Visit note: a group of small clinic laboratories. They send blood counts out and wait a day for them. They want a benchtop five-part hematology analyzer: red cells, platelets, hemoglobin, and white cells sorted into five classes. We expect 2,000 a year.

**Use**
- The operator holds up an open 13 x 75 mm tube by hand and starts the test with the same hand. Starting takes 2 to 5 N within 3 mm, wherever the control is pressed. It must survive a 50 N push.
- A test takes at most 20 µL of blood, repeatable to 1%.
- Results show on a built-in touchscreen of at least 9 inches.

**Reagents**
- The recipe takes 3.5 mL of diluent for each dilution and up to 1 mL of each of two lyses. Diluent for the white cells must arrive warm.
- Diluent comes from an outside container; its hose ends in a male Luer lock. Waste leaves by a 5 mm bore hose to a can, whose float switch has a two-pin GX12 plug.
- Both lyse bottles live inside: 56 x 78 x 188 mm and 44 x 44 x 140 mm, GL25 necks. Operators change them without tools, and opening the compartment takes at most 20 N.

**Place**
- At most 360 wide, 460 deep over the rear sockets, and 460 high, to go under a shelf. At most 25 kg.
- 100 to 240 V mains, at most 200 W. Room 10 to 30 °C.
- Dilute hypochlorite disinfects everything that blood touches.
- A leak must not reach the electrics. Service wants the parts that dose and mix liquids reachable with one panel off.

**Maker**
An instrument builder with its own sheet-metal shop and hand assembly. Its tumbling drum takes small parts only, so cut edges on large sheets need another way.

## Design

**What the brief comes down to**

Blood is diluted about 1:230 (15 µL in 3.5 mL), so the small dose sets the accuracy. Three things matter: liquid pressure on the syringes, a 50 N push on the start key, and a leak at any of nearly fifty hoses.

**1. An upright wall between wet and dry**

A 1.5 mm steel partition runs from front to back. Everything that carries sample lies to its right, in a space 118 mm wide. Control board and power supply lie to its left. Valve coils pass through square holes, so the valves' hoses lie on one side and their wires on the other. Two lyse hoses, without joints there, and the vacuum gauge's air hose do cross the dry side. With the right panel off, valves, syringes and the baths' shield face the service engineer.

The alternative is a level deck with the electronics below. The sampler column, from base to motor top, takes about 350 mm. Under a 460 mm limit some 100 mm would remain for the electrics, exactly where leaks fall. It loses.

The lyse bottles stand front left in their own steel box, behind a door. The computer module sits on the back of that box, so its USB and network sockets open through the left panel.

**2. Measuring**

Red cells and platelets are counted by impedance, through a 50 µm ruby aperture. Impedance alone sorts white cells by size only, which doesn't give five classes. White cells therefore pass a red laser in a quartz cell with a 0.3 mm channel, and three photodiodes read scatter at 3 to 7, 12 to 24 and 29 to 40 degrees, measured in air. A green LED across the white-cell bath reads hemoglobin.

**3. Dosing: two drives, four plungers**

- Blood has its own 3 mm plunger, 7.07 µL per mm. A dose of 15 µL is 2.1 mm. With a 2 mm lead and 200 steps a turn, that is 212 full steps of 0.5% each. A 6 mm plunger would leave 53 steps of 1.9%.
- Diluent has a 12 mm plunger: 113 µL/mm x 40 mm = 4.5 mL. A 10 mm one would give 3.1 mL, too little.
- Each lyse has a 6 mm plunger: 28.3 x 40 = 1.1 mL.

Diluent and lyses share one drive; what isn't dosed returns to its container. Blood doesn't share it, because a 3.5 mL diluent stroke would also move 0.2 mL in the blood line.

Plungers are polished 316 and run in PTFE bushes, each closed by an O-ring at rest. The seal sits at the mouth, so the bore behind it needs no fine finish. The shared drive is reckoned at 45 N (34 from 2 bar on 170 mm² of plungers, 11 for the seals); its motor gives 60 N. Seals grip harder after standing, so the first stroke must be measured.

**4. The probe travels, the baths stand still**

Shuttling the baths under a fixed probe would drag nine hoses and the aperture's faint signal. Moving the probe drags three hoses and two leads. A screw lifts it and a toothed belt carries it back 96 and 141 mm to the two baths. For the journey its tip withdraws 4 mm into a wipe block, which passes 12 mm above the bath shield.

The tip hangs 108 mm above the bench, so a 75 mm tube goes under it with 33 mm to spare. The tube rises into a 17 mm slot in the bay's ceiling.

**5. A key that feels alike all over**

The key is 50 wide and 122 high. Hinged along its top, it would need several times more force near the top than at the bottom. Its steel lever instead turns on an upright hinge 153 mm to the left. Force then depends only on sideways position, from 0.86 to 1.2 times the middle value. At the middle it trips at about 3.5 N (1.8 from the spring, 1.7 from the switch), and travel ends at 2.4 mm.

**6. Warm diluent**

A coil of 316 tube round a 40 W aluminium block holds 3.9 mL, more than one dilution. Each 10 K for 3.5 mL takes 146 J, about 4 s.

**7. Case**

Steel is affordable within 25 kg: 0.63 m² at 1.5 mm and 0.44 m² at 1 mm come to 11 kg. The front is one PC-ABS moulding, 3 mm thick, because the tilted screen field, the bay and its ceiling run into each other. The screen window is 212 x 159 mm, or 10.4 inches.

Vacuum-formed trays without seams lie under the bottles and the wet side. The wet one holds about 0.24 L, the bottles' about 0.04 L with both bottles standing in it.

**Making 2,000 a year**

- Chassis and panels: turret punch and brake, with tapped collars drawn from the sheet. Top, sides and door are powder-coated; the rear panel keeps its zinc. All five are too large to tumble, so their cut edges are brushed, 0.2 mm; the large sheets inside stay as punched. Hands meet those edges in assembly, service and bottle changes, so they must be brushed too.
- Small brackets: laser and brake, then tumbled.
- Front cover, key, status strip, baths, chambers, caps: injection moulded, with draft and even walls.
- Syringe and flow-cell blocks: milled from acrylic plate with stock drills, so that bubbles show.
- Carriers, belt clamp, optical bench: milled aluminium.
- Plungers and bushes: turned.
- Bought: motors, rails, valves, pumps, sensors, laser, lenses, aperture, screen, computer, supply, fan, bottles and fittings.

**Assembly**

1. Fit feet to the base.
2. Build sampler, syringes, baths, valves, optics and control board onto the partition, then screw it to the base.
3. Add bottle box, rear panel with inlet, supply, fan and pumps, and front frame with key and preheater.
4. Fit probe, wipe block and screen. Lay hoses and wires; test for leaks.
5. Hang the front cover on its pegs and screw it from behind, through the open top and sides.
6. Fit top cover, bath shield, trays, bottles, door and side panels. Prime and calibrate.

**Check against the brief**

| Target | Verdict |
|---|---|
| 360 x 460 x 460 mm | Met: 320 x 410 x 410 with rear ports |
| 25 kg | About 18 kg (11 sheet, 7 the rest); to be weighed |
| 20 µL of blood | Met: 15 µL |
| Repeatable to 1% | To be tested; one step is 0.5% |
| White cells in five classes | To be tested, as are red cells, platelets and hemoglobin |
| 13 x 75 tube, start with the same hand | Tube met: 33 mm to spare under the probe, 17 mm slot. The key lies 30 mm behind the probe, for the fingers that hold the tube; to be tried by operators |
| Start at 2 to 5 N within 3 mm | Travel is 2.4 mm at the middle and 2.8 mm at the far edge, but pressing high or low adds the lever's twist, which must be worked out before release; force reckoned at 3.0 to 4.2 N across the key, to be tested |
| 50 N push | The stop bracket sees at most about 35 MPa; a push low or high on the key also twists the lever (50 N x 61 mm), to be worked out and tested |
| Screen of 9 inches | Met: 10.4 |
| 3.5 mL diluent, 1 mL lyse | Met: 4.5 and 1.1 mL |
| Warm diluent | Volume met; temperature to be tested at 10 °C |
| Hose, float and bottle connections | Met: female Luer lock, barb for 5 mm hose, two-pin GX12 socket, GL25 caps |
| Bottles without tools, 20 N | No tools needed; the magnet should need about 14 N, to be tested |
| 100 to 240 V, 200 W | The 150 W supply draws about 176 W at 85% efficiency; to be measured, and its input range confirmed when ordering |
| 10 to 30 °C room | Air warms about 16 K at half the fan's free flow; to be tested |
| Hypochlorite | To be tested; it must be rinsed out, as it pits 316 if left standing |
| Leak kept from electrics | Missed in part: control board and supply stand behind the wall, but motors, sensors and two small boards share the wet side, two lyse hoses cross the dry side, and the resting probe, the wipe block and the preheater's front end have hose joints ahead of the tray; nothing senses a full tray. Drip hoods must cover these electrics and a drained sleeve the lyse hoses; the front joints need a catch draining into the tray, and the tray a leak sensor that stops dosing and shuts off the diluent at its inlet, by a valve that also stays shut without current. A leaking 0.5 L bottle overfills its tray, which must hold it all or drain outside; the float socket sits below both rear hose ports and must move aside |
| Service through one panel | Met for syringes; met in part for valves, whose hoses are within reach but whose screws are driven from the dry side; missed for the baths, whose shield must come off too (two screws). The valves must unscrew and unplug from the wet side, and the shield needs a flap, behind which the aperture's signal must be tested |
| 2,000 a year | Processes chosen for it; not costed |

Weak spots I accept:
- A 100 mm tube meets the wipe block early and needs about 30 mm of blood.
- A clogged aperture is flushed backwards; there is no burn-off circuit.
- The lyses and the baths are not heated.

One I don't accept: only the controller stops the probe from travelling while it is down, in a tube that someone holds. The lift's home sensor must itself block the belt motor's steps until the probe is up.

Open points, not yet in the model that follows:
- These hold up its release: inner sheet edges, probe interlock, leak protection, service access, the key lever's twist.

design.py (build123d, millimetres) builds the pieces and their assembly, and ends with product, the parts list, where each made piece names the folder of its shop programs. Its other words: bodies: what moves as one, the first standing still; joins: how the copies of a body hold; joints: a tree, each at 0 in the pose drawn; stops: copies that meet at the end of a range; couples: gears, screws, belts and cables; followers: pushed along until they touch; springs: their two ends; cables: drawn only; order: each copy with the way it comes from, and how far; show: about six seconds of the product at work; yearly: how many are made in a year; spec: the ratings, loads, sizes and flows of such a product; fills: oil, gas, sand, potting or vacuum in a vessel, not drawn. Part 1 of 4:

FILE: design.py
"""Benchtop five-part hematology analyzer."""
import math

from build123d import *


RIGHT, LEFT, BACK, FRONT, UP, DOWN = (1, 0, 0), (-1, 0, 0), (0, 1, 0), (0, -1, 0), (0, 0, 1), (0, 0, -1)
CUT = Mode.SUBTRACT
PITCH = {2: 0.4, 2.5: 0.45, 3: 0.5, 4: 0.7, 5: 0.8}
CLEAR = {2: 2.4, 2.5: 2.9, 3: 3.4, 4: 4.8}


def tan(degrees):
    return math.tan(math.radians(degrees))


def seats(way, *points):
    """Places for screws, nuts and fittings: +z points the way that the head faces."""
    return [Location(Plane(origin=p, z_dir=way)) for p in points]


def sunk(places, depth):
    return [p * Pos(0, 0, -depth) for p in places]


def spot(place, *point):
    return tuple((place * Pos(*point)).position)


# Case
HALF, DEPTH, FLOOR, TOP, SEAM = 160, 337, 10, 410, 395
T, SKIN, COLLAR, GAP = 1.5, 1, 1.3, 0.5  # chassis sheet, panel sheet, height of a tapped collar, seams
SIDE, DECK, FRAME_Y, REAR_Y, FRAME_TOP, LEDGE = HALF - SKIN, FLOOR + T, 2, DEPTH - SKIN, 403, SEAM - 2  # the side panels rest on the ledges
TOP_R, LIP, TONGUE = 6, 19, (143, 149)
EDGE_BREAK = 0.2  # on the cut edges of the outer panels
WALL = 41  # wet face of the partition
DRY = WALL - T
DOOR_Y, DOOR_Z, PIVOT, DOOR_GAP = 190, (12.5, 291), (-151, 180.5), 1.5
DOOR_OPEN = 2 * math.degrees(math.atan2(DOOR_Y + DOOR_GAP - PIVOT[1], HALF + PIVOT[0]))
BAY_WALL, BAY_REAR, ROOF, BUSH = -58, 198, 293, (7, 10, 7)
PULL, PULL_DEEP, MAGNET_Y = Location(Plane((-SIDE, 38, 154), BACK, RIGHT)), 14, -13
KEEPER_X = -SIDE + PULL_DEEP + 3

# Front cover
SHELL, DRAFT, SHUT_OFF, RIM_Y = 3, 2, 3, -8
FACE_HALF, FACE_TOP, CREASE, FACE_TILT, TOE_Y = 156, 406, (-63, 214), 10.5, -47
BAY_X, BAY_LEAN, BAY_SPLAY, CEILING_Z, CEILING_RISE = 2, 6.5, 15.5, 157, 6
STRIP_H, STRIP_Y, STRIP_FACE = 18, -54.5, -62.5
WINDOW, SCREEN_X, SCREEN_Z = (212, 159), -32, 307
SCREEN = Pos(SCREEN_X, CREASE[0] + (SCREEN_Z - CREASE[1]) * tan(FACE_TILT), SCREEN_Z) * Rot(90 - FACE_TILT, 0, 0)
DISPLAY, DISPLAY_AT = (223, 172, 9), SCREEN * Pos(0, 0, -SHELL - 2)
KEY_X, KEY_R, KEY_Z, KEY_TOP, KEY_FACE, MOUND_Y = 83, 25, 64, 161, -15, -12
KEY_PIVOT, KEY_SWING, KEY_BACK, LEVER_Z = (-70, -12), 0.9, RIM_Y + SHELL, (70, 130)  # an upright hinge far to the left: the key feels alike at every height
SPRING_Z, SPRING_Y, SPRING_WIRE, SWITCH_X, SWITCH_Z, SWITCH_HOLES = 100, -7.5, 0.4, 100, 78, 9.5
SWITCH = Location(Plane((SWITCH_X + 3.2, 14, SWITCH_Z + 2.5), UP, LEFT))
TUBE_ROOM = 8.5  # a 13 x 75 tube rises through the ceiling until the probe meets its floor

# Screw drives, in their own frame: z from the motor's face along the screw, x off the back plate
PLATE, DRIVE_HALF, SCREW_X, MOTOR_HOLES, NUT_HOLES = 2, 27, 27, 31, 16
RAILS = {9: (6.5, 20, 3.5, 10, 20, 28.9, 10, 15), 12: (8, 25, 4.5, 13, 27, 34.7, 15, 20)}  # height, pitch, sink; block's top, width, length, holes
CARRIER_L, CARRIER_HALF, CARRIER_X, CARRIER_BASE, SHELF, SHELF_X, BLOCK_Z, WING = 40, 12, 10, 5.5, 8, 53, 18.5, (14, 24, 19, 2)
PLUNGER_X, PLUNGER_Y, PLUNGER_L, PLUNGER_TAIL, NOSE, FLOAT, YOKE_X = 47, 15.5, 50, SHELF + 5.5, (0.6, 1.5), 0.4, 40
LIFT_L, LIFT_RAIL, LIFT_AT, LIFT_RANGE, LIFT_LEAD, LIFT_SCREW = 130, 115, 82, (-2, 80), 8, 128
SYRINGE_L, SYRINGE_RAIL, SYRINGE_AT, STROKE, SYRINGE_LEAD = 82, 75, 22, 40, 2
GLAND, BARREL, BORE_DEEP, CORD, FLUSH_Z = 1.5, (20, 52, 60), 48, 1.5, 26
GUIDE, SEAL_LIP = (2.5, 2.5), (0.75, 2.1)  # wall and length of the two steps of a plunger's bush
SEAL_SEAT, LEAD_IN, LEAD_IN_R = SEAL_LIP[0] + CORD * 5 / 6, 20, 1  # the seat squeezes its O-ring by a sixth; angle and edge radius of its lead-in, to ISO 3601-2
LEAD_IN_Z = GUIDE[1] - (GUIDE[0] - SEAL_SEAT) / tan(LEAD_IN)
SAMPLE_D, DILUENT_D, LYSE_D = 3, 12, 6  # 7.07, 113 and 28.3 microlitres a millimetre
SAMPLE_BORES, LYSE_BORES = [(0, SAMPLE_D)], [(0, DILUENT_D), (-PLUNGER_Y, LYSE_D), (PLUNGER_Y, LYSE_D)]  # blood has a drive of its own; a reagent that is not dosed returns to its bottle
SYRINGES = [Pos(WALL + PLATE, y, 62) for y in (243, 299)]
BARREL_AT = Pos(PLUNGER_X, 0, SYRINGE_L + PLATE + GLAND)

# Sampler
PROBE_D, PROBE_L, PROBE_TIP, PROBE_Y, REACH = 1.6, 106, 108, -41, 49
ARM, PROBE_COLLAR, WIPE, WIPE_PORTS, WIPE_SPACER = 6, (3.2, 5, 1), (28, -12, 6, 12), (4.5, 8), (4.5, 2.2)
LIFT = Pos(KEY_X - SCREW_X, PROBE_Y + REACH, 326) * Rot(180, 0, 0)
WIPE_AT = Pos(SCREW_X, REACH, LIFT_L + WIPE_SPACER[1])
TAIL, TRAVERSE_RANGE, RAIL_L, RAIL_Y, RAIL_Z, BLOCK_Y = -55, (-1, 145), 200, 112, 260, 43
BELT_Y, BELT_Z, BELT_X, PULLEY_R = (18, 218), 285, WALL + 5.5, 20 / math.pi  # 20 teeth of 2 mm
BELT_BACK, BELT_TOOTH = (0.25, 0.38), (1.2, 0.45)  # GT2: the back, within and without the pitch line; a tooth's socket, size and depth of its centre
CLAMP, BELT_SLIT, CLAMP_AT = (12, 20, 16), (4, -0.41, 0.29), Pos(WALL + 13, BLOCK_Y, BELT_Z + PULLEY_R) * Rot(180, 0, 0)

# Baths, chambers, optics
BATHS, BATH_R, BATH_WALL, BATH_H, BEAM_Z, EAR_Y, EAR_Z = [Pos(KEY_X, y, 166) for y in (55, 100)], 11, 2, 52, -46, 16, -26
INLETS, SEAT_X, POCKET, SOCKET_X, CHAMBER_L = [(-4.5, -8), (4.5, -8), (0, -16)], 10.5, 3.4, 20, 12
TAKE_OFF, UNION, CHAMBER_RIM, ELECTRODE_Y, ELECTRODE_SEAT = seats(RIGHT, (7, 0, -56)), (16, 6), (6.4, 7.9), 2.9, (2.6, 4)
SHIELD = (140, 30, 125, 96, 170)
DRIPS, DRIP_R, DRIP_H, AIR_X = [Pos(WALL + 11.4, y, 48) for y in (52, 100)], 10, 15, 5.5
VACUUM, VACUUM_R, VACUUM_H = Location(Plane((WALL, 274, 258), BACK, RIGHT)), 28, 26
VACUUM_PORTS, SUMP = [*PolarLocations(18, 7, -45, 315), Pos()], Pos(0, -24.3)
VALVE_Y, VALVE_Z, VALVE, VALVE_PITCH = (160, 196), range(40, 176, 18), (28, 16, 14), 9
VALVES = [[Location(Plane((WALL, y, z), BACK, RIGHT)) for y, z in bank] for bank in (*[[(y, z) for z in VALVE_Z] for y in VALVE_Y], [(256, 306), (126, 82), (77, 82)])]
ALL_VALVES = sum(VALVES, [])
BENCH, BENCH_HALF, BENCH_Y, BEAM_BORE, LASER_Y = Pos(WALL + 17, 300, 350), 17, (-62, 15), 6, -46
LENS_Y, LENS, LENS_T, LENS_POCKET = (-13.6, -35), 10, 4, (18, 8, 3)
FOCAL_LENGTHS = (15, 40)  # the near lens flattens the 1.5 mm beam to 0.01 along the stream, the far one narrows it to 0.19 across
CELL, CELL_ENTRY, CELL_H, MASK_T, HOOD_T, PCB = (8, 0.3, 38), (3.6, 0.8, 4), 15, 0.5, 4, 1.6
CELL_SEAT, SHEATH_H, SHEATH_ROOM, FERRULE_DEEP, NEEDLE = (2.25, 3.2), 25, 14, 7, (1.5, 44)
BANDS = [(1.2, 1), (-4.5, 3), (9.5, 4)]  # mask windows, place and size: 3 to 7, 12 to 24 and 29 to 40 degrees
MASK = BENCH * Pos(0, BENCH_Y[1], 0) * Rot(90, 0, 0)
CELL_BLOCKS = [BENCH * Pos(0, 0, BENCH_HALF), BENCH * Rot(0, 180, 0) * Pos(0, 0, BENCH_HALF)]
HEATER, HEATER_D, HEATER_L, CARTRIDGE_Y = Location(Plane((131, FRAME_Y + T + 0.5, 68), LEFT, BACK)), 35, 32, -9
COIL_D, COIL_PITCH, COIL_TURNS, COIL_Z, COIL_TAIL = 4, 4.4, 4.5, 4, 22  # its turns keep 3.9 ml warm, more than a bath takes
COIL_R = (HEATER_D + COIL_D) / 2 + 0.02
PUMPS = [Location(Plane((130, REAR_Y - T, z), RIGHT, FRONT)) for z in (240, 335)]  # waste, mixing air
FILTER = Location(Plane((WALL + 11.4, 170, 376), DOWN, BACK))

# Reagent bottles
BOTTLES = {"large": (Pos(-96, 130, DECK + SKIN), 56, 78, 138, 156), "small": (Pos(-104, 62, DECK + SKIN), 44, 44, 96, 108)}
NECK_D, NECK_H, NECK_PITCH, CAP_D, CAP_H, PICKUP_D = 25, 32, 3.5, 32, 30, 4  # GL25
TRAY, DRIP_TRAY = (-133, -59, 34, 176, 12), (WALL + 0.3, 155, 10, 328, 8)
BOARD, BOARD_SIZE, BOARD_T, STANDOFF = Location(Plane((DRY - 10, 105, 290), FRONT, LEFT)), (160, 180), 2, 10
BOARD_HOLES = GridLocations(BOARD_SIZE[0] - 12, BOARD_SIZE[1] - 12, 2, 2).locations
PLUGS = {**{f"valve {k + 1}": (8.6 * (k - 7.5), -78) for k in range(16)},  # on the control board
         **{name: (-71, 26 * k - 52) for k, name in enumerate(("supply", "traverse motor", "sample motor", "lyse motor", "lift motor"))},
         **{f"{name} home": (13 * k - 58, 80) for k, name in enumerate(("traverse", "sample", "lyse", "lift"))}, "laser": (-4, 80), "computer": (18, 80), "detector": (48, 80),
         **{name: (73, 14 * k - 50) for k, name in enumerate(("heater", "pump", "fan", "key", "thermistor", "lamp", "photodiode"))}, "aperture": (73, 52),
         **{name: (8.6 * k - 8, -54) for k, name in enumerate(("valve 17", "valve 18", "valve 19", "air pump"))}, "pressure": (38, 10),
         **{name: (12 * k + 26, 71) for k, name in enumerate(("red lyse", "green lyse", "diluent", "waste"))}}
VACUUM_GAUGE, DETECTOR_PLUG, PHOTODIODES = (24, 30), (44, 0), (1.5, -5.7, 11.3)
PREAMP, PREAMP_SIZE, PREAMP_HOLES, PREAMP_PLUGS = Location(Plane((WALL + STANDOFF, 95, 116), BACK, RIGHT)), (52, 36), [(-22, -14), (22, 14)], [(-18, 12), (14, -12.5)]
DETECTOR, DETECTOR_SIZE, OPTIC_HOLES = MASK * Pos(0, 0, -MASK_T - HOOD_T - PCB), (-16, 50, 34), [(-12.5, -13), (12.5, 13)]
COMPUTER, PORTS = Location(Plane((-114, BAY_REAR + T + STANDOFF, 230), LEFT, BACK)), [(-19, 13.4, 15.6), (-1, 13.4, 15.6), (17.8, 16, 13.6)]
SUPPLY = Location(Plane((-32, REAR_Y - T, 130), UP, FRONT))
INLET, FAN, FAN_HOLES = Location(Plane((-115, REAR_Y, 70), LEFT, BACK)), Location(Plane((-70, REAR_Y - T, 335), RIGHT, FRONT)), 71.5
EARTH, LUERS = Location(Plane((-115, REAR_Y, 130), UP, FRONT)), seats(BACK, (122, REAR_Y, 150), (122, REAR_Y, 100))
FLOAT_SOCKET = seats(BACK, (122, REAR_Y - T, 60))
LIQUID_SENSORS = [*[Location(Plane((BAY_WALL, y, 215), FRONT, LEFT)) for y in (75, 45)], Location(Plane((WALL, 315, 222), BACK, RIGHT))]  # two lyses, diluent
WALL_GROMMETS = seats(RIGHT, (WALL, 110, 390), (WALL, 205, 375), (WALL, 200, 200), (WALL, 26, 78), (WALL, 50, 112), (WALL, 135, 184))
BAY_GROMMET, FRAME_GROMMET = seats(LEFT, (BAY_WALL, 60, 180)), seats(FRONT, (SCREEN_X, FRAME_Y, 318))

# Screw places
FEET = seats(DOWN, *[(x, y, FLOOR) for x in (-137, 137) for y in (56, 315)])
WALL_FOOT = seats(DOWN, *[(WALL - 11.5, y, FLOOR) for y in (30, 170, 310)])
LINER_FOOT = seats(DOWN, *[(BAY_WALL + 11.5, y, FLOOR) for y in (30, 175)], *[(x, BAY_REAR + 11.5, FLOOR) for x in (-134, -78)])
FRONT_ROOF, ROOF_SCREWS = seats(FRONT, *[(x, FRAME_Y, ROOF + 11.5) for x in (-142, -78)]), seats(UP, *[(x, BAY_REAR + 11.5, ROOF + T) for x in (-147, -100)])
FRONT_BASE, FRONT_WALL, FRONT_LINER = (seats(FRONT, *[(x, FRAME_Y, z) for x in xs for z in zs]) for xs, zs in (((-110, 115), (21,)), ((WALL - 11.5,), (60, 210, 380)), ((BAY_WALL + 11.5,), (60, 190))))
REAR_BASE, REAR_WALL = (seats(BACK, *[(x, REAR_Y, z) for x in xs for z in zs]) for xs, zs in (((-110, 110), (21,)), ((WALL - 11.5,), (60, 230, 370))))
RIGHT_SCREWS, LEFT_SCREWS, TOP_SCREWS = (seats(BACK, *[(x, DEPTH, z) for x in xs for z in zs]) for xs, zs in (((148,), (45, 205, 365)), ((-148,), (45, 205, 365)), ((-100, 100), (399,))))
COVER_SCREWS = seats(BACK, *[(x, FRAME_Y + T, z) for x, z in ((-125, 396), (125, 396), (-135, 40), (143, 36), (143, 155))])
TOP_PEGS, FRAME_PEGS = seats(BACK, (-100, FRAME_Y, 396), (100, FRAME_Y, 396)), seats(BACK, (-20, FRAME_Y, 40), (143, FRAME_Y, 340))
TRAY_SCREWS, PUMP_STUDS = seats(UP, (-72, 50, DECK), (-72, 76, DECK)), [p * Pos(x, 0, -T) for p in PUMPS for x in (-19, 19)]
PANEL_STUDS, PANEL_SCREWS = seats(DOWN, (150, 22, DECK), (-150, 214, DECK)), TOP_SCREWS + RIGHT_SCREWS + LEFT_SCREWS
BUSHES = seats(UP, (*PIVOT, DECK)) + seats(DOWN, (*PIVOT, ROOF))
PULL_STUDS = [PULL * Pos(0, y, -SKIN) for y in (-20, 20)]
KEEPER_SCREWS = seats(BACK, *[(KEEPER_X + 13, FRAME_Y + 2 * T, PULL.position.Z + z) for z in (-7, 7)])
KEY_SCREWS, HINGE_SCREWS = seats(BACK, *[(KEY_X + x, FRAME_Y + 2 * T, SPRING_Z) for x in (-11, 11)]), seats(BACK, *[(KEY_PIVOT[0], FRAME_Y + T, z) for z in (82, 118)])
LEVER_SCREWS = seats(BACK, *[(KEY_X + x, KEY_BACK + T, z) for x, z in ((-17, 76), (-17, 124), (17, 124))])
SWITCH_SCREWS = [SWITCH * Pos(s * SWITCH_HOLES / 2, 0, 6.4) for s in (-1, 1)]
DISPLAY_SCREWS = [DISPLAY_AT * p * Pos(0, 0, -DISPLAY[2] - T) * Rot(180, 0, 0) for p in GridLocations(75, 75, 2, 2)]
STAND_Z = (238, 372)
STAND_SCREWS = seats(BACK, *[(SCREEN_X + x, FRAME_Y + T, z) for x in (-35, 35) for z in (STAND_Z[0] - 11, STAND_Z[1] + 11)])
HEATER_SCREWS = seats(FRONT, *[spot(HEATER, x, 0, -T - 0.5) for x in (-10, 10)])
HEATER_SET, HEATER_NTC, HEATER_TRIP = (HEATER * p for p in seats(FRONT, (0, -HEATER_D / 2, HEATER_L - 4)) + seats(UP, (10, 0, HEATER_L), (-5, 7, HEATER_L)))
SUPPLY_SCREWS = [SUPPLY * p * Pos(0, 0, -T) * Rot(180, 0, 0) for p in GridLocations(117, 77, 2, 2)]
INLET_SCREWS, FAN_SCREWS = [INLET * Pos(x, 0, 3) for x in (-20, 20)], [FAN * p * Pos(0, 0, -T) * Rot(180, 0, 0) for p in GridLocations(FAN_HOLES, FAN_HOLES, 2, 2)]
BOARD_POSTS, PREAMP_POSTS = [BOARD * p * Pos(0, 0, -STANDOFF) for p in BOARD_HOLES], [PREAMP * Pos(*p, -STANDOFF) for p in PREAMP_HOLES]
COMPUTER_POSTS = [COMPUTER * Pos(-10, 0, -STANDOFF) * p for p in GridLocations(58, 49, 2, 2)]
BATH_POSTS = seats(RIGHT, *[spot(b, WALL - KEY_X, y, EAR_Z) for b in BATHS for y in (-EAR_Y, EAR_Y)])
STOP_POSTS = [Location(Plane((WALL, BLOCK_Y + end + way * (RAILS[12][5] / 2 + 2.75), RAIL_Z - 10), BACK, RIGHT)) for end, way in zip(TRAVERSE_RANGE, (-1, 1))]
SHIELD_SCREWS = seats(RIGHT, (WALL + SKIN, SHIELD[1] - 9, 120), (WALL + SKIN, SHIELD[2] + 9, 120))
CLIPS = [Location(Plane(spot(d, -11.4, 0, 6.5), BACK, RIGHT)) for d in DRIPS] + [Location(Plane((WALL, *tuple(FILTER.position)[1:]), DOWN, RIGHT))]
CLIP_SCREWS, VACUUM_SCREWS = [c * Pos(18, 0, 2.8) for c in CLIPS], [VACUUM * Pos(x, 0, 3) for x in (-36, 36)]
VALVE_TAPS = seats(DOWN, (-10.5, 0, 0), (10.5, 0, 0))
VALVE_SCREWS = sunk([v * p for v in ALL_VALVES for p in VALVE_TAPS], -T)
TRAVERSE_MOTOR, IDLER = Location(Plane((DRY, BELT_Y[1], BELT_Z), BACK, RIGHT)), Location(Plane((WALL, BELT_Y[0], BELT_Z), BACK, RIGHT))
TRAVERSE_RAIL = Location(Plane((WALL, RAIL_Y, RAIL_Z), BACK, RIGHT))
TRAVERSE_SENSOR = Location(Plane((WALL, BLOCK_Y + TRAVERSE_RANGE[1] + 21, RAIL_Z - 32), DOWN, RIGHT))
BENCH_SCREWS, LASER_SET = seats(LEFT, (-BENCH_HALF - T, -45, -10), (-BENCH_HALF - T, -22, 10)), seats(RIGHT, (BENCH_HALF, -56, 0))
CELL_TAPS, CELL_PORTS = seats(UP, (-11, -3, 0), (11, -3, 0)), seats(UP, (0, 0, CELL_H)) + seats(FRONT, (0, -12, SHEATH_ROOM - 1.5))
CELL_SCREWS, LID_SCREWS = [c * p for c, h in zip(CELL_BLOCKS, (CELL_H, SHEATH_H)) for p in sunk(CELL_TAPS, -h)], seats(UP, *[(0, y, BENCH_HALF + SKIN) for y in (-28, -49)])
DETECTOR_SCREWS = [DETECTOR * Pos(x, y, 0) * Rot(180, 0, 0) for x, y in OPTIC_HOLES]
MOTOR_SCREWS = GridLocations(MOTOR_HOLES, MOTOR_HOLES, 2, 2).locations
BLOCK_SCREWS = seats(RIGHT, *[(CARRIER_X + CARRIER_BASE, y, BLOCK_Z + z) for y in (-7.5, 7.5) for z in (-5, 5)])
NUT_SCREWS = seats(DOWN, *[(SCREW_X, y, CARRIER_L - SHELF - 3.5) for y in (-NUT_HOLES / 2, NUT_HOLES / 2)])
SHELF_SCREWS = seats(DOWN, *[(PLUNGER_X, y, CARRIER_L - SHELF) for y, _ in LYSE_BORES])
DRIVE_SCREWS = seats(RIGHT, (0, -22, 16), (0, -22, 66), (0, 22, 16))
BARREL_SCREWS, TIE_POSTS = seats(DOWN, *[(x, y, -GLAND - PLATE) for x in (-6, 6) for y in (-22.5, 22.5)]), [Pos(61.5, y, PLATE) for y in (-12, 12)]
TIE_SCREWS = sunk(TIE_POSTS, -SYRINGE_L) + [p * Rot(180, 0, 0) for p in sunk(TIE_POSTS, PLATE)]
FLUSH_PORT, GAUGE_PORT = seats(RIGHT, (BARREL[0] / 2, 0, FLUSH_Z), (BARREL[0] / 2, 0, BORE_DEEP + 4))
WIPE_SCREWS = seats(DOWN, *[(x, -7.5, -WIPE_SPACER[1]) for x in (-10, 10)])
WIPE_BARBS = seats(FRONT, (0, WIPE[1], WIPE_PORTS[0])) + seats(RIGHT, (WIPE[0] / 2, 0, WIPE_PORTS[1]))  # suction, diluent
SLIDE_SCREWS = seats(RIGHT, *[(WALL + 13 + PLATE, BLOCK_Y + y, RAIL_Z + z) for y in (-7.5, 7.5) for z in (-10, 10)])
SHIPPING_LOCK = seats(RIGHT, (WALL + 13 + PLATE, BLOCK_Y, RAIL_Z - 28))  # for transport, an M3 x 20 screw through the slide pins it to the partition
CLAMP_SCREWS = seats(RIGHT, (PLATE, -6, -8), (PLATE, 6, -8))
ARM_TIE, SLIDE_TIE, HOSE_POST, POST_L = Location(Plane((34, 30, 0), RIGHT, DOWN)), Location(Plane((56, -19, 0), RIGHT, DOWN)), Location(Plane((WALL, 135, 394), DOWN, RIGHT)), 80
PROBE_SET = seats(RIGHT, (SCREW_X + 4.5, REACH, ARM / 2))


def sensor_at(z):
    return Location(Plane((0, 20, z), DOWN, RIGHT))


def sensor_screws(place):
    return [place * Pos(x, 0, 3) for x in (-9, 9)]


def rail_at(length):
    return Location(Plane((0, 0, 5 + length / 2), UP, RIGHT))


def rail_screws(size, length):
    high, pitch, sink = RAILS[size][:3]
    return [p * Pos(0, 0, high - sink) for p in GridLocations(pitch, 1, int((length - 10) // pitch) + 1, 1)]


def frame_taps(rail, sensor):
    return sunk([rail_at(rail) * p for p in rail_screws(9, rail)] + sensor_screws(sensor), 3)


LIFT_SENSOR, SYRINGE_SENSOR = sensor_at(23), sensor_at(63)


# Features that many pieces share
def block(x0, x1, y0, y1, z0, z1, mode=Mode.ADD):
    with Locations(((x0 + x1) / 2, (y0 + y1) / 2, (z0 + z1) / 2)):
        Box(abs(x1 - x0), abs(y1 - y0), abs(z1 - z0), mode=mode)


def rod(d, z0, z1, places=(Pos(),), mode=Mode.ADD):
    with Locations(*[p * Pos(0, 0, (z0 + z1) / 2) for p in places]):
        Cylinder(d / 2, abs(z1 - z0), mode=mode)


def cone(d0, d1, z0, z1, places=(Pos(),), mode=Mode.ADD):
    with Locations(*[p * Pos(0, 0, (z0 + z1) / 2) for p in places]):
        Cone(d0 / 2, d1 / 2, z1 - z0, mode=mode)


def holes(places, d, depth=4):
    rod(d, -depth, 2, places, CUT)


def collars(places, m, under, t=T):
    """Tapped collars, drawn out of the sheet whose far face lies so far under the screws' heads."""
    high = COLLAR if m >= 3 else 1.1
    rod(m + t, -under - high, -under, places)
    rod(m, -under - high, -under + t, places, CUT)


def tapped(places, m, depth):
    rod(m, -depth, 0, places, CUT)
    rod(m - PITCH[m], -depth - 1.5, 0, places, CUT)


def turned(*profile, mode=Mode.ADD):
    with BuildSketch(Plane.XZ) as section:
        Polygon(*profile, align=None)
    revolve(section.sketch, Axis.Z, mode=mode)


def flange(a, b, out, up, leg, t=T, r=None):
    """A bend and its leg. a to b is the outside corner; the leg turns from the way out to the way up."""
    r, plane = r or t, Plane(a, out, Vector(out).cross(Vector(up)))
    with BuildSketch(plane) as section:
        with Locations((-r - t, r + t)):
            Circle(r + t)
            Circle(r, mode=CUT)
            Rectangle(r + t, r + t, align=(Align.MIN, Align.MAX), mode=Mode.INTERSECT)
        with Locations((0, r + t)):
            Rectangle(t, leg - r - t, align=(Align.MAX, Align.MIN))
    extrude(section.sketch, math.dist(a, b), dir=Vector(b) - Vector(a))


def break_edges(sheet, size):
    """Chamfers a bent sheet's outline and windows on both its sides; size 0 leaves it as punched."""
    sides, rims, burrs = list(sheet.faces().sort_by(SortBy.AREA)[-2:]), {f: f.edges() for f in sheet.faces()}, []
    for face in sides:
        for edge in rims[face]:
            beside = next(f for f in rims if f != face and edge in rims[f])
            a, b = face.normal_at(edge @ 0), beside.normal_at(edge @ 0)
            if a.dot(b) > 0.9 and beside not in sides:  # a side runs on round each bend
                sides.append(beside)
            elif a.dot(b) < 0.9 and size and not edge.is_closed:
                burrs.append(Solid.sweep(Face.make_rect(size * math.sqrt(2), size * math.sqrt(2), Plane(edge @ 0, a + b, edge % 0)), edge))
    if burrs:
        add(burrs, mode=CUT)


def slots(place, length, width, *grid):
    with BuildSketch(Plane(place)) as vents:
        with GridLocations(*grid):
            SlotOverall(length, width)
    extrude(vents.sketch, 3, both=True, mode=CUT)


def outline(y, corners):
    """A face square to y through corners (x, z, radius)."""
    with BuildSketch() as shape:
        Polygon(*[c[:2] for c in corners], align=None)
        for x, z, r in corners:
            if r > 0:
                fillet(shape.vertices().sort_by_distance((x, z, 0))[0], r)
    return Plane.XZ.offset(-y) * shape.face()


def tapered(corners, y0, y1):
    return Solid.make_loft([outline(y, corners(y)).outer_wire() for y in (y0, y1)], ruled=True)


def round_room(room, way, wall):
    """Gives a moulding inside corners of half its wall, round the faces of its room that look along way"""
    def is_corner(face, edge):
        beside = next(f for f in room.faces() if f != face and edge in f.edges())
        return not room.part.is_inside(edge @ 0.5 + (face.normal_at(edge @ 0.5) - beside.normal_at(edge @ 0.5)) / 10, 0.03)
    fillet([e for f in room.faces() if f.normal_at().dot(Vector(way)) > 0.9 for e in f.edges() if is_corner(f, e)], wall / 2)


def pillar(*sections):
    """A tapered rib through sections (place, width, height)."""
    add(Solid.make_loft([Wire.make_rect(w, h, Plane(place)) for place, w, h in sections], ruled=True))


def nipples(places, length, under):
    """Tails for a hose of 3 mm bore."""
    cone(3.8, 3.45, -0.5, length, places)
    cone(1.1, 1.35, -under, length, places, CUT)


# Front cover, strip and key
def ceiling(x, y):
    return CEILING_Z + (x - BAY_X) * tan(CEILING_RISE) + (RIM_Y - y) * tan(SHUT_OFF)


def bay_corner(y, left, high):
    """Where the bay's wall, moved to the left, meets its ceiling, moved up."""
    foot = BAY_X - left - (RIM_Y - y) * tan(BAY_SPLAY)
    x = foot + (ceiling(foot, y) + high - FLOOR) * tan(BAY_LEAN) / (1 - tan(BAY_LEAN) * tan(CEILING_RISE))
    return x, ceiling(x, y) + high


def raised_face(wall):
    """The L-shaped swell with its sloping top and curved skirt; with a wall, the room in it."""
    def corners(y):
        lean = (RIM_Y - y) * tan(DRAFT) + wall
        x, low, inner = FACE_HALF - lean, FLOOR + 0.8 + lean, bay_corner(y, wall, wall)
        return [(-x, low, 8 - wall), (inner[0] - (inner[1] - low) * tan(BAY_LEAN), low, 9 - wall), (*inner, 2 + wall),
                (x, ceiling(x, y) + wall, 5 - wall), (x, FACE_TOP - lean, 7 - wall), (-x, FACE_TOP - lean, 7 - wall)]
    with BuildPart() as swell:
        with BuildSketch(Plane.YZ) as side:
            with BuildLine():
                brow = (CREASE[0] + wall + (TOP - CREASE[1]) * tan(FACE_TILT), TOP)
                Polyline((CREASE[0] + wall, CREASE[1]), brow, (5, TOP), (5, FLOOR), (TOE_Y + wall, FLOOR))
                TangentArc((CREASE[0] + wall, CREASE[1]), (TOE_Y + wall, FLOOR), tangent=(0, -1))
            make_face()
            fillet(side.vertices().sort_by(Axis.X)[0], 20 - wall)
        extrude(amount=HALF, both=True)
        add(tapered(corners, -2, CREASE[0] - 2), mode=Mode.INTERSECT)
        if not wall:
            front = [f for f in swell.faces() if f.normal_at().Y < -0.9]
            fillet([e for f in front for e in f.edges() if sum(e in g.edges() for g in front) == 1], 3)
        add(tapered(lambda y: strip_corners(y, wall), STRIP_Y + wall, CREASE[0] - 2), mode=CUT)
        if wall:
            round_room(swell, FRONT, wall)
        block(-HALF / 2, FACE_HALF - 7, RIM_Y + wall, -2, FLOOR + 11, CREASE[1])  # the bay's back, coved into its wall and ceiling
        back = swell.faces().sort_by_distance((KEY_X, RIM_Y, KEY_Z))[0]
        fillet(back.edges() - back.edges().filter_by(Axis.X) - back.edges().filter_by(Axis.Z), SHELL / 2 + wall)
    return swell.part


def strip_corners(y, grow):
    x, z = bay_corner(STRIP_Y, grow + 0.5, STRIP_H + grow)
    lean, low = (STRIP_Y - y) * tan(DRAFT), bay_corner(STRIP_Y, grow + 0.5, -8)
    return [(low[0] - lean, low[1], 0), (HALF + 5, low[1], 0), (HALF + 5, z + lean + (HALF + 5 - x) * tan(CEILING_RISE), 0), (x - lean, z + lean, 8 + grow)]


def u_shape(r, top, corner=0):
    return [(KEY_X - r, KEY_Z - r, r - 0.5), (KEY_X + r, KEY_Z - r, r - 0.5), (KEY_X + r, top, corner), (KEY_X - r, top, corner)]


def cover_body(wall):
    """The cover as a solid; with a wall, the room behind it."""
    def rim(y):
        lean = wall - y * tan(DRAFT)
        return [(x * (HALF - lean), z, r - wall) for x, z, r in ((-1, FLOOR + lean, 5), (1, FLOOR + lean, 5), (1, TOP - lean, 8), (-1, TOP - lean, 8))]
    with BuildPart() as body:
        add(tapered(rim, wall, RIM_Y + wall))
        fillet(body.faces().sort_by(Axis.Y)[0].edges(), wall / 2 if wall else 3)
        add(raised_face(wall))
        add(tapered(lambda y: u_shape(KEY_R + 2.5 - wall / 2 + 1.8 * (y - MOUND_Y - wall), 176), RIM_Y + wall + 0.5, MOUND_Y + wall))
    return body.part


STRIP_SCREWS = seats(BACK, *[(x, STRIP_Y + SHELL, ceiling(x, STRIP_Y) + 10) for x in (35, 130)])


def probe_slot():  # in the bay's ceiling
    top = ceiling(KEY_X + TUBE_ROOM, PROBE_Y - TUBE_ROOM) + SHELL + 1
    return tapered(lambda y: [(KEY_X + s * (TUBE_ROOM + (y - PROBE_Y) * tan(DRAFT)), z, 0) for s, z in ((-1, KEY_TOP), (1, KEY_TOP), (1, top), (-1, top))], PROBE_Y - TUBE_ROOM, 0)


def make_front_cover():
    with BuildPart() as cover:
        add(cover_body(0))
        add(cover_body(SHELL), mode=CUT)
        for screw in COVER_SCREWS + TOP_PEGS + FRAME_PEGS:  # hollow bosses for brass inserts, and pegs that hang it on the frame and hold the top cover down
            x, _, z = screw.position
            root = min(p.Y for p, _ in cover.part.find_intersection_points(Axis((x, 0, z), FRONT))) + SHELL
            end, at = FRAME_Y if screw in COVER_SCREWS else FRAME_Y + 5, seats(BACK, (x, 0, z))
            cone(8.6 + (end - root) * 0.025, 8.6, root - 1.2, end, at)
            cone(4.8 - (end - root) * 0.026, 4.8, root - 0.3, end, at, CUT)
            if screw in COVER_SCREWS:
                rod(5, end - 7.5, end, at, CUT)
        with BuildSketch(Plane(SCREEN * Pos(0, 0, -SHELL - 0.2))):
            RectangleRounded(*WINDOW, 1)
        extrude(amount=SHELL + 0.4, taper=-15, mode=CUT)
        with BuildSketch(Plane.YZ), Locations(CREASE):  # the seam under the screen
            Rectangle(1, 1, rotation=45)
        extrude(amount=HALF, both=True, mode=CUT)
        add(tapered(lambda y: u_shape(KEY_R + 1.2 + (RIM_Y - y) * 0.05, KEY_TOP + 1), RIM_Y + 1, MOUND_Y - 1), mode=CUT)
        rod(CLEAR[2.5], -SHELL, 0, STRIP_SCREWS, CUT)
        add(probe_slot(), mode=CUT)
    return cover.part


def strip_body(wall):
    def corners(y):
        lean = (y - STRIP_Y) * -tan(DRAFT) + wall + 0.3
        a, b, x = bay_corner(STRIP_Y, 0.5 - lean, lean - 0.3), bay_corner(STRIP_Y, 0.5 - lean, STRIP_H - lean), FACE_HALF - 1.2 - lean
        tight = 1.2 if wall else 0.8
        return [(*a, tight), (x, a[1] + (x - a[0]) * tan(CEILING_RISE), 6 - wall), (x, b[1] + (x - b[0]) * tan(CEILING_RISE), tight), (*b, 8 - wall)]
    with BuildPart() as body:
        add(tapered(corners, STRIP_Y + wall, STRIP_FACE + wall))
        if wall:
            round_room(body, FRONT, wall)
    return body.part


def make_status_strip():
    with BuildPart() as strip:
        add(strip_body(0))
        fillet(strip.faces().sort_by(Axis.Y)[0].edges(), 0.6)
        add(strip_body(2), mode=CUT)
        cone(5.2, 5, -SHELL - 6.5, -SHELL, STRIP_SCREWS)
        cone(1.85, 2, -SHELL - 6, -SHELL, STRIP_SCREWS, CUT)
    return strip.part


def key_body(wall):
    def corners(y):
        lean = (KEY_BACK - y) * tan(DRAFT) + wall
        return u_shape(KEY_R - lean, KEY_TOP - lean, 0.6 * wall)
    with BuildPart() as body:
        add(tapered(corners, KEY_BACK + wall, KEY_FACE + wall))
        if not wall:
            fillet(body.faces().sort_by(Axis.Y)[0].edges(), 1.5)
        with Locations((KEY_X, KEY_FACE - 43, KEY_Z)):  # the trough in which the tube stands
            Sphere(47 + wall, arc_size2=0, rotation=(0, 0, 90), align=(Align.CENTER, Align.CENTER, Align.MAX), mode=CUT)
            Cylinder(47 + wall, KEY_TOP, rotation=(0, 0, 90), align=(Align.CENTER, Align.CENTER, Align.MIN), mode=CUT)
        if wall:
            round_room(body, FRONT, wall)
    return body.part


def key_travel(x):
    return (x - KEY_PIVOT[0]) * tan(KEY_SWING)


def make_aspirate_key():
    with BuildPart() as key:
        add(key_body(0))
        add(key_body(2.5), mode=CUT)
        # The finger for the switch
        pillar(*[(Location(Plane((SWITCH_X, y, SWITCH_Z), RIGHT, BACK)), 1.8 + more, 4 + more) for y, more in ((KEY_FACE + 2, 0.3), (SWITCH.position.Y - 8 - key_travel(SWITCH_X), 0))])
        seat = seats(BACK, (KEY_X, 0, SPRING_Z))
        rod(8, KEY_FACE + 5.5, SPRING_Y, seat)
        cone(4, 3.6, SPRING_Y, FRAME_Y + T - key_travel(KEY_X), seat)  # guides the spring and ends the stroke
        cone(5.2, 5, -7.6, 0, sunk(LEVER_SCREWS, T))
        cone(2, 2.15, -7, 0, sunk(LEVER_SCREWS, T), CUT)
    return key.part


def hinge_ears(x0, x1, y, low, high, bore, t=T):
    for z, way in ((low, DOWN), (high, UP)):
        flange((x0, y, z), (x1, y, z), way, FRONT, y - KEY_PIVOT[1] + 5, t)
    rod(bore, low, high, [Pos(*KEY_PIVOT)], CUT)


def make_key_lever():  # at rest it lies against the cover
    x, (low, high) = KEY_PIVOT[0] - 7, LEVER_Z
    with BuildPart() as lever:
        block(x, KEY_X + KEY_R, KEY_BACK, KEY_BACK + T, low + 2 * T, high - 2 * T)
        block(x + 65, KEY_X + KEY_R, KEY_BACK, KEY_BACK + T, low, high)
        hinge_ears(x, x + 60, KEY_BACK + T, low, high, 3.1)
        holes(seats(BACK, (KEY_X, KEY_BACK, SPRING_Z), (SWITCH_X, KEY_BACK, SWITCH_Z)), 8)
        holes(LEVER_SCREWS, CLEAR[2.5])
    return lever.part


def make_key_hinge():
    x, low, high = KEY_PIVOT[0], LEVER_Z[0] - PLATE - 0.2, LEVER_Z[1] + PLATE + 0.2
    with BuildPart() as hinge:
        block(x - 9, x + 9, FRAME_Y - PLATE, FRAME_Y, low + 2 * PLATE, high - 2 * PLATE)
        hinge_ears(x - 9, x + 9, FRAME_Y, low, high, 2.98, PLATE)
        holes(HINGE_SCREWS, 3)
    return hinge.part


def make_key_bracket():
    y, x, low, high = FRAME_Y + T, SWITCH.position.X + T, SWITCH_Z + 5, SHIELD[3] - 2  # its leg ends under the bath shield's way out
    with BuildPart() as bracket:
        block(KEY_X - 17, x - 2 * T, y, y + T, low, SPRING_Z + 8)
        flange((x, y, low), (x, y, high), RIGHT, BACK, 16)
        block(x - T, x, y + 2 * T, y + 16, SWITCH_Z - 8, high)
        holes(KEY_SCREWS, CLEAR[3])
        slots(SWITCH * Rot(0, 0, 90), CLEAR[2] + 1.6, CLEAR[2], 1, SWITCH_HOLES, 1, 2)  # the switch is set to trip 0.3 before the key stops
    return bracket.part


def make_nut_plate():
    with BuildPart() as plate:
        with BuildSketch():
            RectangleRounded(SWITCH_HOLES + 6, 6, 1)
            with GridLocations(SWITCH_HOLES, 1, 2, 1):
                Circle(1, mode=CUT)
        extrude(amount=PLATE)
    return plate.part


def make_key_spring():
    with BuildPart() as spring:
        rod(6, 0, FRAME_Y + T - SPRING_Y)
        rod(6 - 2 * SPRING_WIRE, 0, FRAME_Y + T - SPRING_Y, mode=CUT)
    return spring.part


def make_screen_gasket():
    with BuildPart() as gasket:
        with BuildSketch():
            RectangleRounded(WINDOW[0] + 10, WINDOW[1] + 12, 2)
            RectangleRounded(WINDOW[0] + 3, WINDOW[1] + 3, 1, mode=CUT)
        extrude(amount=3)  # squeezed to 2
    return gasket.part


def make_display_stand():
    web = spot(DISPLAY_AT, 0, 0, -DISPLAY[2] - T / 2)
    y, (low, high) = FRAME_Y - T / 2, STAND_Z
    path = [(y, low - 18), (y, low), *[(web[1] + (z - web[2]) * tan(FACE_TILT), z) for z in STAND_Z], (y, high), (y, high + 18)]
    with BuildPart() as stand:
        with BuildSketch(Plane.YZ.offset(SCREEN_X)):
            with BuildLine():
                middle = FilletPolyline(*path, radius=1.5 * T)
            trace(middle, T)
        extrude(amount=48, both=True)
        holes(DISPLAY_SCREWS, CLEAR[3])
        holes([DISPLAY_AT * Pos(0, 0, -DISPLAY[2])], 30)
        collars(STAND_SCREWS, 4, 2 * T)
    return stand.part


# Chassis
def make_base():
    y0, y1, edge = FRAME_Y + T, REAR_Y - T, SIDE - 2 * T
    with BuildPart() as base:
        block(-edge, edge, y0 + 2 * T, y1 - 2 * T, FLOOR, DECK)
        block(GAP - SIDE, -edge, y0 + 2 * T, DOOR_Y + 2, FLOOR, DECK)
        flange((-140, y0, FLOOR), (edge, y0, FLOOR), FRONT, UP, 17)
        flange((-edge, y1, FLOOR), (edge, y1, FLOOR), BACK, UP, 17)
        flange((SIDE, y0 + 2 * T, FLOOR), (SIDE, y1 - 2 * T, FLOOR), RIGHT, UP, 7)  # low, for the drip tray to pass
        flange((-SIDE, DOOR_Y + 6, FLOOR), (-SIDE, y1 - 2 * T, FLOOR), LEFT, UP, 12)
        holes(WALL_FOOT + LINER_FOOT + BUSHES[:1], CLEAR[4])
        holes(PANEL_STUDS, 3)
        collars(FEET + TRAY_SCREWS, 4, T)
        collars(FRONT_BASE + REAR_BASE, 4, 2 * T)
        slots(Pos(-65, 255, FLOOR), 30, 4, 36, 9, 4, 8)
    return base.part


def make_front_frame():
    y0, y1, x = FRAME_Y, FRAME_Y + T, SIDE - GAP
    with BuildPart() as frame:
        block(2 * T - x, x - 2 * T, y0, y1, FLOOR + 4, FRAME_TOP)
        for s in (-1, 1):
            flange((s * x, y0, 30), (s * x, y0, LEDGE), (s, 0, 0), BACK, 11)
            block(s * (TONGUE[0] - 0.3), s * (TONGUE[1] + 0.3), y0, y1, LEDGE - GAP, SEAM + GAP, CUT)
        block(KEY_X - 35, KEY_X + 47, y0, y1, 168, 372, CUT)
        holes(FRAME_PEGS, 10)
        holes(COVER_SCREWS, 5.2)  # roomy, for the scatter of so large a moulding
        for peg in TOP_PEGS:
            block(peg.position.X - 12, peg.position.X + 12, y0, y1, peg.position.Z - 10, FRAME_TOP, CUT)
        holes(seats(FRONT, (KEY_X, y0, SPRING_Z), (SWITCH_X, y0, SWITCH_Z)), 8)
        holes(FRAME_GROMMET, 20)
        holes(FRONT_BASE + FRONT_WALL + FRONT_LINER + FRONT_ROOF + STAND_SCREWS, CLEAR[4])
        holes(HEATER_SCREWS + HINGE_SCREWS, CLEAR[3])
        collars(KEY_SCREWS + KEEPER_SCREWS, 3, 2 * T)
    return frame.part


def make_partition():
    y0, y1 = FRAME_Y + T, REAR_Y - T
    with BuildPart() as wall:
        block(DRY, WALL, y0 + 2 * T, y1 - 2 * T, DECK + 2 * T, FRAME_TOP)
        flange((WALL, y0, 32), (WALL, y0, 392), FRONT, LEFT, LIP)
        flange((WALL, y1, 32), (WALL, y1, 392), BACK, LEFT, LIP)
        flange((WALL, 10, DECK), (WALL, y1 - 7, DECK), DOWN, LEFT, LIP)
        with Locations(*ALL_VALVES):
            Box(14.4, 14.4, 2 * T, mode=CUT)
        holes(WALL_GROMMETS, 20)
        slots(TRAVERSE_MOTOR, 24.2, 22.2, 1, 1, 1, 1)  # the motor slides 1 mm either way to tension the belt
        slots(TRAVERSE_MOTOR, CLEAR[3] + 2, CLEAR[3], MOTOR_HOLES, MOTOR_HOLES, 2, 2)
        holes(sunk([s * p for s in SYRINGES for p in frame_taps(SYRINGE_RAIL, SYRINGE_SENSOR)], PLATE), 6.5)
        holes([BENCH * p for p in BENCH_SCREWS] + VALVE_SCREWS, CLEAR[3])
        collars(WALL_FOOT + FRONT_WALL + REAR_WALL, 4, 2 * T)
        collars(sunk(CLIP_SCREWS, 2.8), 4, T)
        on_wall = ([TRAVERSE_RAIL * p for p in rail_screws(12, RAIL_L)] + sensor_screws(TRAVERSE_SENSOR) + STOP_POSTS + SHIPPING_LOCK + BATH_POSTS + SHIELD_SCREWS
                   + VACUUM_SCREWS + PREAMP_POSTS + sensor_screws(LIQUID_SENSORS[2]) + [IDLER, HOSE_POST] + [s * p for s in SYRINGES for p in DRIVE_SCREWS])
        collars(seats(RIGHT, *[(WALL, p.position.Y, p.position.Z) for p in on_wall]) + BOARD_POSTS, 3, T)
    return wall.part


def make_bay_liner():
    """A closed box: wall, roof and rear are screwed to each other, the base and the front frame."""
    y0, x, play = FRAME_Y + T, BAY_WALL + T, 0.1
    with BuildPart() as liner:
        block(BAY_WALL, x, y0 + 2 * T, BAY_REAR - T, DECK + 2 * T, ROOF - T)
        flange((x, y0 + 2 * T, ROOF + T), (x, BAY_REAR - T, ROOF + T), UP, LEFT, x + SIDE - 2)
        flange((x, BAY_REAR + T, DECK + 2 * T), (x, BAY_REAR + T, ROOF - 2 * T - play), BACK, LEFT, x + SIDE - 2)
        flange((BAY_WALL, y0, 32), (BAY_WALL, y0, 205), FRONT, RIGHT, LIP)
        flange((BAY_WALL, 10, DECK), (BAY_WALL, DOOR_Y, DECK), DOWN, RIGHT, LIP)
        flange((-150, y0, ROOF), (-70, y0, ROOF), FRONT, UP, LIP)
        flange((-142, BAY_REAR, DECK), (-70, BAY_REAR, DECK), DOWN, BACK, LIP)
        flange((2 - SIDE, BAY_REAR, ROOF - play), (-90, BAY_REAR, ROOF - play), UP, BACK, LIP)
        block(2 - SIDE, -90, BAY_REAR - T, BAY_REAR + LIP, ROOF, ROOF + T)
        holes(BAY_GROMMET, 20)
        collars(LINER_FOOT + FRONT_LINER + FRONT_ROOF + sunk(ROOF_SCREWS, play), 4, 2 * T)
        collars([p for s in LIQUID_SENSORS[:2] for p in sensor_screws(s)], 3, 3 + T)
        holes(BUSHES[1:], CLEAR[4])
        holes(ROOF_SCREWS, CLEAR[4], T)
        collars(COMPUTER_POSTS, 2.5, T)
    return liner.part


def make_rear_panel(edge_break=EDGE_BREAK):
    y0, y1, x = REAR_Y - T, REAR_Y, SIDE
    with BuildPart() as panel:
        block(2 * T - x, x - 2 * T, y0, y1, FLOOR, LEDGE)
        block(-140, 140, y0, y1, LEDGE, SEAM)
        block(2 * T - x, x - 2 * T, y0, y1, SEAM, TOP - 4)
        for s in (-1, 1):
            flange((s * x, y1, 30), (s * x, y1, LEDGE), (s, 0, 0), FRONT, 11)
        with Locations(INLET):
            Box(27.5, 47.5, 2 * T, mode=CUT)
        slots(FAN, 26, 4, 30, 7, 2, 9)
        holes(REAR_BASE + REAR_WALL + FAN_SCREWS, CLEAR[4])
        holes(SUPPLY_SCREWS, CLEAR[3])
        holes([EARTH] + PUMP_STUDS, 4)
        holes(FLOAT_SOCKET, 12.2)
        with Locations(*LUERS):
            Box(8.3, 6.9, 2 * T, mode=CUT)
        collars(PANEL_SCREWS, 4, SKIN + T)
        collars(INLET_SCREWS, 3, 3 + T)
        break_edges(panel, edge_break)
    return panel.part


# Panels and door
def make_top_cover(edge_break=EDGE_BREAK):
    x = HALF - TOP_R
    with BuildPart() as cover:
        block(-x, x, FRAME_Y + SKIN, REAR_Y - SKIN, TOP - SKIN, TOP)
        for s in (-1, 1):
            block(s * (x - 2), s * x, GAP, DEPTH, TOP - SKIN, TOP)
            flange((s * HALF, GAP, TOP), (s * HALF, DEPTH, TOP), (s, 0, 0), DOWN, TOP - SEAM, SKIN, TOP_R - SKIN)
        flange((5.5 - x, FRAME_Y - SKIN, TOP), (x - 5.5, FRAME_Y - SKIN, TOP), FRONT, DOWN, TOP - FRAME_TOP - 1, SKIN)
        for peg in TOP_PEGS:  # two tabs slide forward onto the front cover's pegs
            block(peg.position.X - 10, peg.position.X + 10, FRAME_Y - SKIN, FRAME_Y, peg.position.Z - 8, FRAME_TOP + 1)
        holes(TOP_PEGS, 9.2)
        flange((-140, DEPTH, TOP), (140, DEPTH, TOP), BACK, DOWN, 17, SKIN)
        holes(TOP_SCREWS, CLEAR[4])
        break_edges(cover, edge_break)
    return cover.part


def side_panel(s, screws, stud, start):
    low, top, (x, y, _) = FLOOR - GAP - SKIN, SEAM - GAP, stud.position
    block(s * HALF, s * SIDE, 2 * GAP, REAR_Y - SKIN, low + 2 * SKIN, top - 2 * SKIN)
    flange((s * HALF, 4, top), (s * HALF, REAR_Y - SKIN, top), UP, (-s, 0, 0), HALF - TONGUE[0], SKIN)
    block(s * TONGUE[0], s * TONGUE[1], FRAME_Y + T - 5, 4, top - SKIN, top)  # the tongue enters the front frame
    flange((s * HALF, start, low), (s * HALF, REAR_Y - SKIN, low), DOWN, (-s, 0, 0), 12, SKIN)
    block(s * (HALF - LIP), x, y - 14, y + 14, low, low + SKIN)  # hooks behind a stud of the base as the panel slides forward
    block(x - s * 2.1, x + s * 2.9, y - 8.5, y + 2.5, low, low + SKIN, CUT)
    block(s * (HALF - LIP), x, y - 8.5, y - 3.5, low, low + SKIN, CUT)
    flange((s * HALF, DEPTH, low + 2 * SKIN), (s * HALF, DEPTH, top - 2 * SKIN), BACK, (-s, 0, 0), LIP, SKIN)
    holes(screws, CLEAR[4])


def make_right_panel(edge_break=EDGE_BREAK):
    with BuildPart() as panel:
        side_panel(1, RIGHT_SCREWS, PANEL_STUDS[0], 4)
        break_edges(panel, edge_break)
    return panel.part


def make_left_panel(edge_break=EDGE_BREAK):
    with BuildPart() as panel:
        side_panel(-1, LEFT_SCREWS, PANEL_STUDS[1], DOOR_Y + DOOR_GAP)
        block(-HALF, -SIDE, 0, DOOR_Y + DOOR_GAP, FLOOR, DOOR_Z[1] + DOOR_GAP, CUT)
        for y, w, h in PORTS:  # four USB ports and the network port
            with Locations(COMPUTER * Pos(45, y, PCB + h / 2)):
                Box(6, w + 1, h + 1, mode=CUT)
        break_edges(panel, edge_break)
    return panel.part


def make_reagent_door(edge_break=EDGE_BREAK):
    low, high = DOOR_Z
    with BuildPart() as door:
        block(-HALF, -SIDE, 1, DOOR_Y, low + 2 * SKIN, high - 2 * SKIN)
        flange((-HALF, 15, low), (-HALF, DOOR_Y, low), DOWN, RIGHT, 16, SKIN)
        flange((-HALF, 15, high), (-HALF, DOOR_Y, high), UP, RIGHT, 16, SKIN)
        with Locations(PULL * Pos(3, 0, 0)):
            Box(30, 20, 4, mode=CUT)
        holes(PULL_STUDS, 3)
        rod(BUSH[0] + 0.4, low, high, [Pos(*PIVOT)], CUT)
        break_edges(door, edge_break)
    return door.part

def pull_body(wall):
    with BuildPart() as body:
        with BuildSketch():
            RectangleRounded(46 - 2 * wall, 28 - 2 * wall, 4 - wall)
        extrude(amount=PULL_DEEP - wall, taper=DRAFT)
        if wall:
            round_room(body, UP, wall)
    return body.part


def make_door_pull():
    with BuildPart() as pull:
        with BuildSketch():
            SlotOverall(50, 10, rotation=90)
        extrude(amount=2.5, taper=DRAFT)
        add(pull_body(0))
        add(pull_body(2), mode=CUT)
        cone(13.6, 13.4, PULL_DEEP, PULL_DEEP + 2.5, [Pos(MAGNET_Y, 0)])
        rod(10.1, PULL_DEEP, PULL_DEEP + 3, [Pos(MAGNET_Y, 0)], CUT)
        rod(CLEAR[3], 0, 3, [Pos(0, y) for y in (-20, 20)], CUT)
    return pull.part


def make_keeper():
    y, z = FRAME_Y + T, PULL.position.Z
    with BuildPart() as keeper:
        block(KEEPER_X + 2 * T, KEEPER_X + 19, y, y + T, z - 13, z + 13)
        flange((KEEPER_X, y, z - 13), (KEEPER_X, y, z + 13), LEFT, BACK, 28)
        holes(KEEPER_SCREWS, CLEAR[3])
    return keeper.part


def make_pivot_bush():
    pin, rim, length = BUSH
    with BuildPart() as bush:
        turned((2, 0), (rim / 2, 0), (rim / 2, 1), (pin / 2, 1), (pin / 2, length - 0.5), (pin / 2 - 0.5, length), (2, length))
    return bush.part


# Reagents
def tray_body(size, heads, wall):
    """A seamless tray; dimples over two screw heads keep its place, and it lifts out."""
    x0, x1, y0, y1, high = size
    with BuildPart() as body:
        with BuildSketch(Plane(origin=((x0 + x1) / 2, (y0 + y1) / 2, DECK + high))):
            RectangleRounded(x1 - x0 - 2 * wall, y1 - y0 - 2 * wall, 8 - wall)
        extrude(amount=wall - high, taper=5)
        fillet(body.edges().group_by(Axis.Z)[0], 3 - wall)
        cone(11 + 2 * wall, 7 + wall, 0, 2.8 + wall, [Pos(p.position.X, p.position.Y, DECK) for p in heads], CUT)
    return body.part


def tray(size, heads):
    with BuildPart() as piece:
        add(tray_body(size, heads, 0))
        add(tray_body(size, heads, SKIN), mode=CUT)
    return piece.part


def make_bottle_tray():
    return tray(TRAY, TRAY_SCREWS)


def make_drip_tray():
    return tray(DRIP_TRAY, FEET[2:])


def bottle_body(size, wall):
    _, w, d, shoulder, neck = BOTTLES[size]
    with BuildPart() as body:
        with BuildSketch(Plane.XY.offset(wall)):
            RectangleRounded(w - 2 * wall, d - 2 * wall, 10 - wall)
        extrude(amount=shoulder - 1.4 * wall)
        fillet(body.edges().group_by(Axis.Z)[0], 5 - wall)
        rim = body.faces().sort_by(Axis.Z)[-1].outer_wire()
        with BuildSketch(Plane.XY.offset(neck - wall), mode=Mode.PRIVATE) as throat:
            RectangleRounded(NECK_D - 2 * wall + 3, NECK_D - 2 * wall + 3, NECK_D / 2 - wall + 0.5)
        add(Solid.make_loft([rim, throat.sketch.face().outer_wire()], ruled=True))
        rod(NECK_D - 7 * wall, neck - 2, neck + NECK_H)
    return body.part


def make_bottle(size):
    with BuildPart() as bottle:
        add(bottle_body(size, 0))
        add(bottle_body(size, 1), mode=CUT)
    return bottle.part


def make_bottle_cap():
    """Its ceiling, at z = 0, seals on the bottle's rim; it turns freely about the pickup."""
    r = CAP_D / 2
    with BuildPart() as cap:
        turned((r + 0.6, 2 - CAP_H), (r + 0.55, 4.5 - CAP_H), (r, 4.5 - CAP_H), (r - 0.4, 1.2), (r - 1.2, 2), (4.6, 2), (4.4, 13),
               (PICKUP_D / 2 + 0.3, 13), (PICKUP_D / 2 + 0.15, 0), (NECK_D / 2, 0), (NECK_D / 2, -2 * NECK_PITCH), (NECK_D / 2 + 0.2, -2 * NECK_PITCH), (NECK_D / 2 + 0.5, 2 - CAP_H))
        cone(1.3, 0.7, 3 - CAP_H, 0, PolarLocations(r - 0.25, 24).locations)
        rod(1.2, 0, 2, [Pos(7, 0)], CUT)  # air vent
    return cap.part


def tube(d, wall, length):
    with BuildPart() as piece:
        rod(d, 0, length)
        rod(d - 2 * wall, 0, length, mode=CUT)
    return piece.part


def pickup_length(size):
    return BOTTLES[size][4] + NECK_H + 22


def make_long_pickup():
    return tube(PICKUP_D, 0.5, pickup_length("large"))


def make_short_pickup():
    return tube(PICKUP_D, 0.5, pickup_length("small"))


# Sampler and syringes
def make_probe():
    return tube(PROBE_D, 0.5, PROBE_L)


def make_probe_collar():  # takes the set screw; its shoulder sets the probe's height
    shank, rim, thick = PROBE_COLLAR
    with BuildPart() as collar:
        rod(shank - 0.04, 0, ARM)
        rod(rim, -thick, 0)
        rod(PROBE_D + 0.05, -thick, ARM, mode=CUT)
    return collar.part
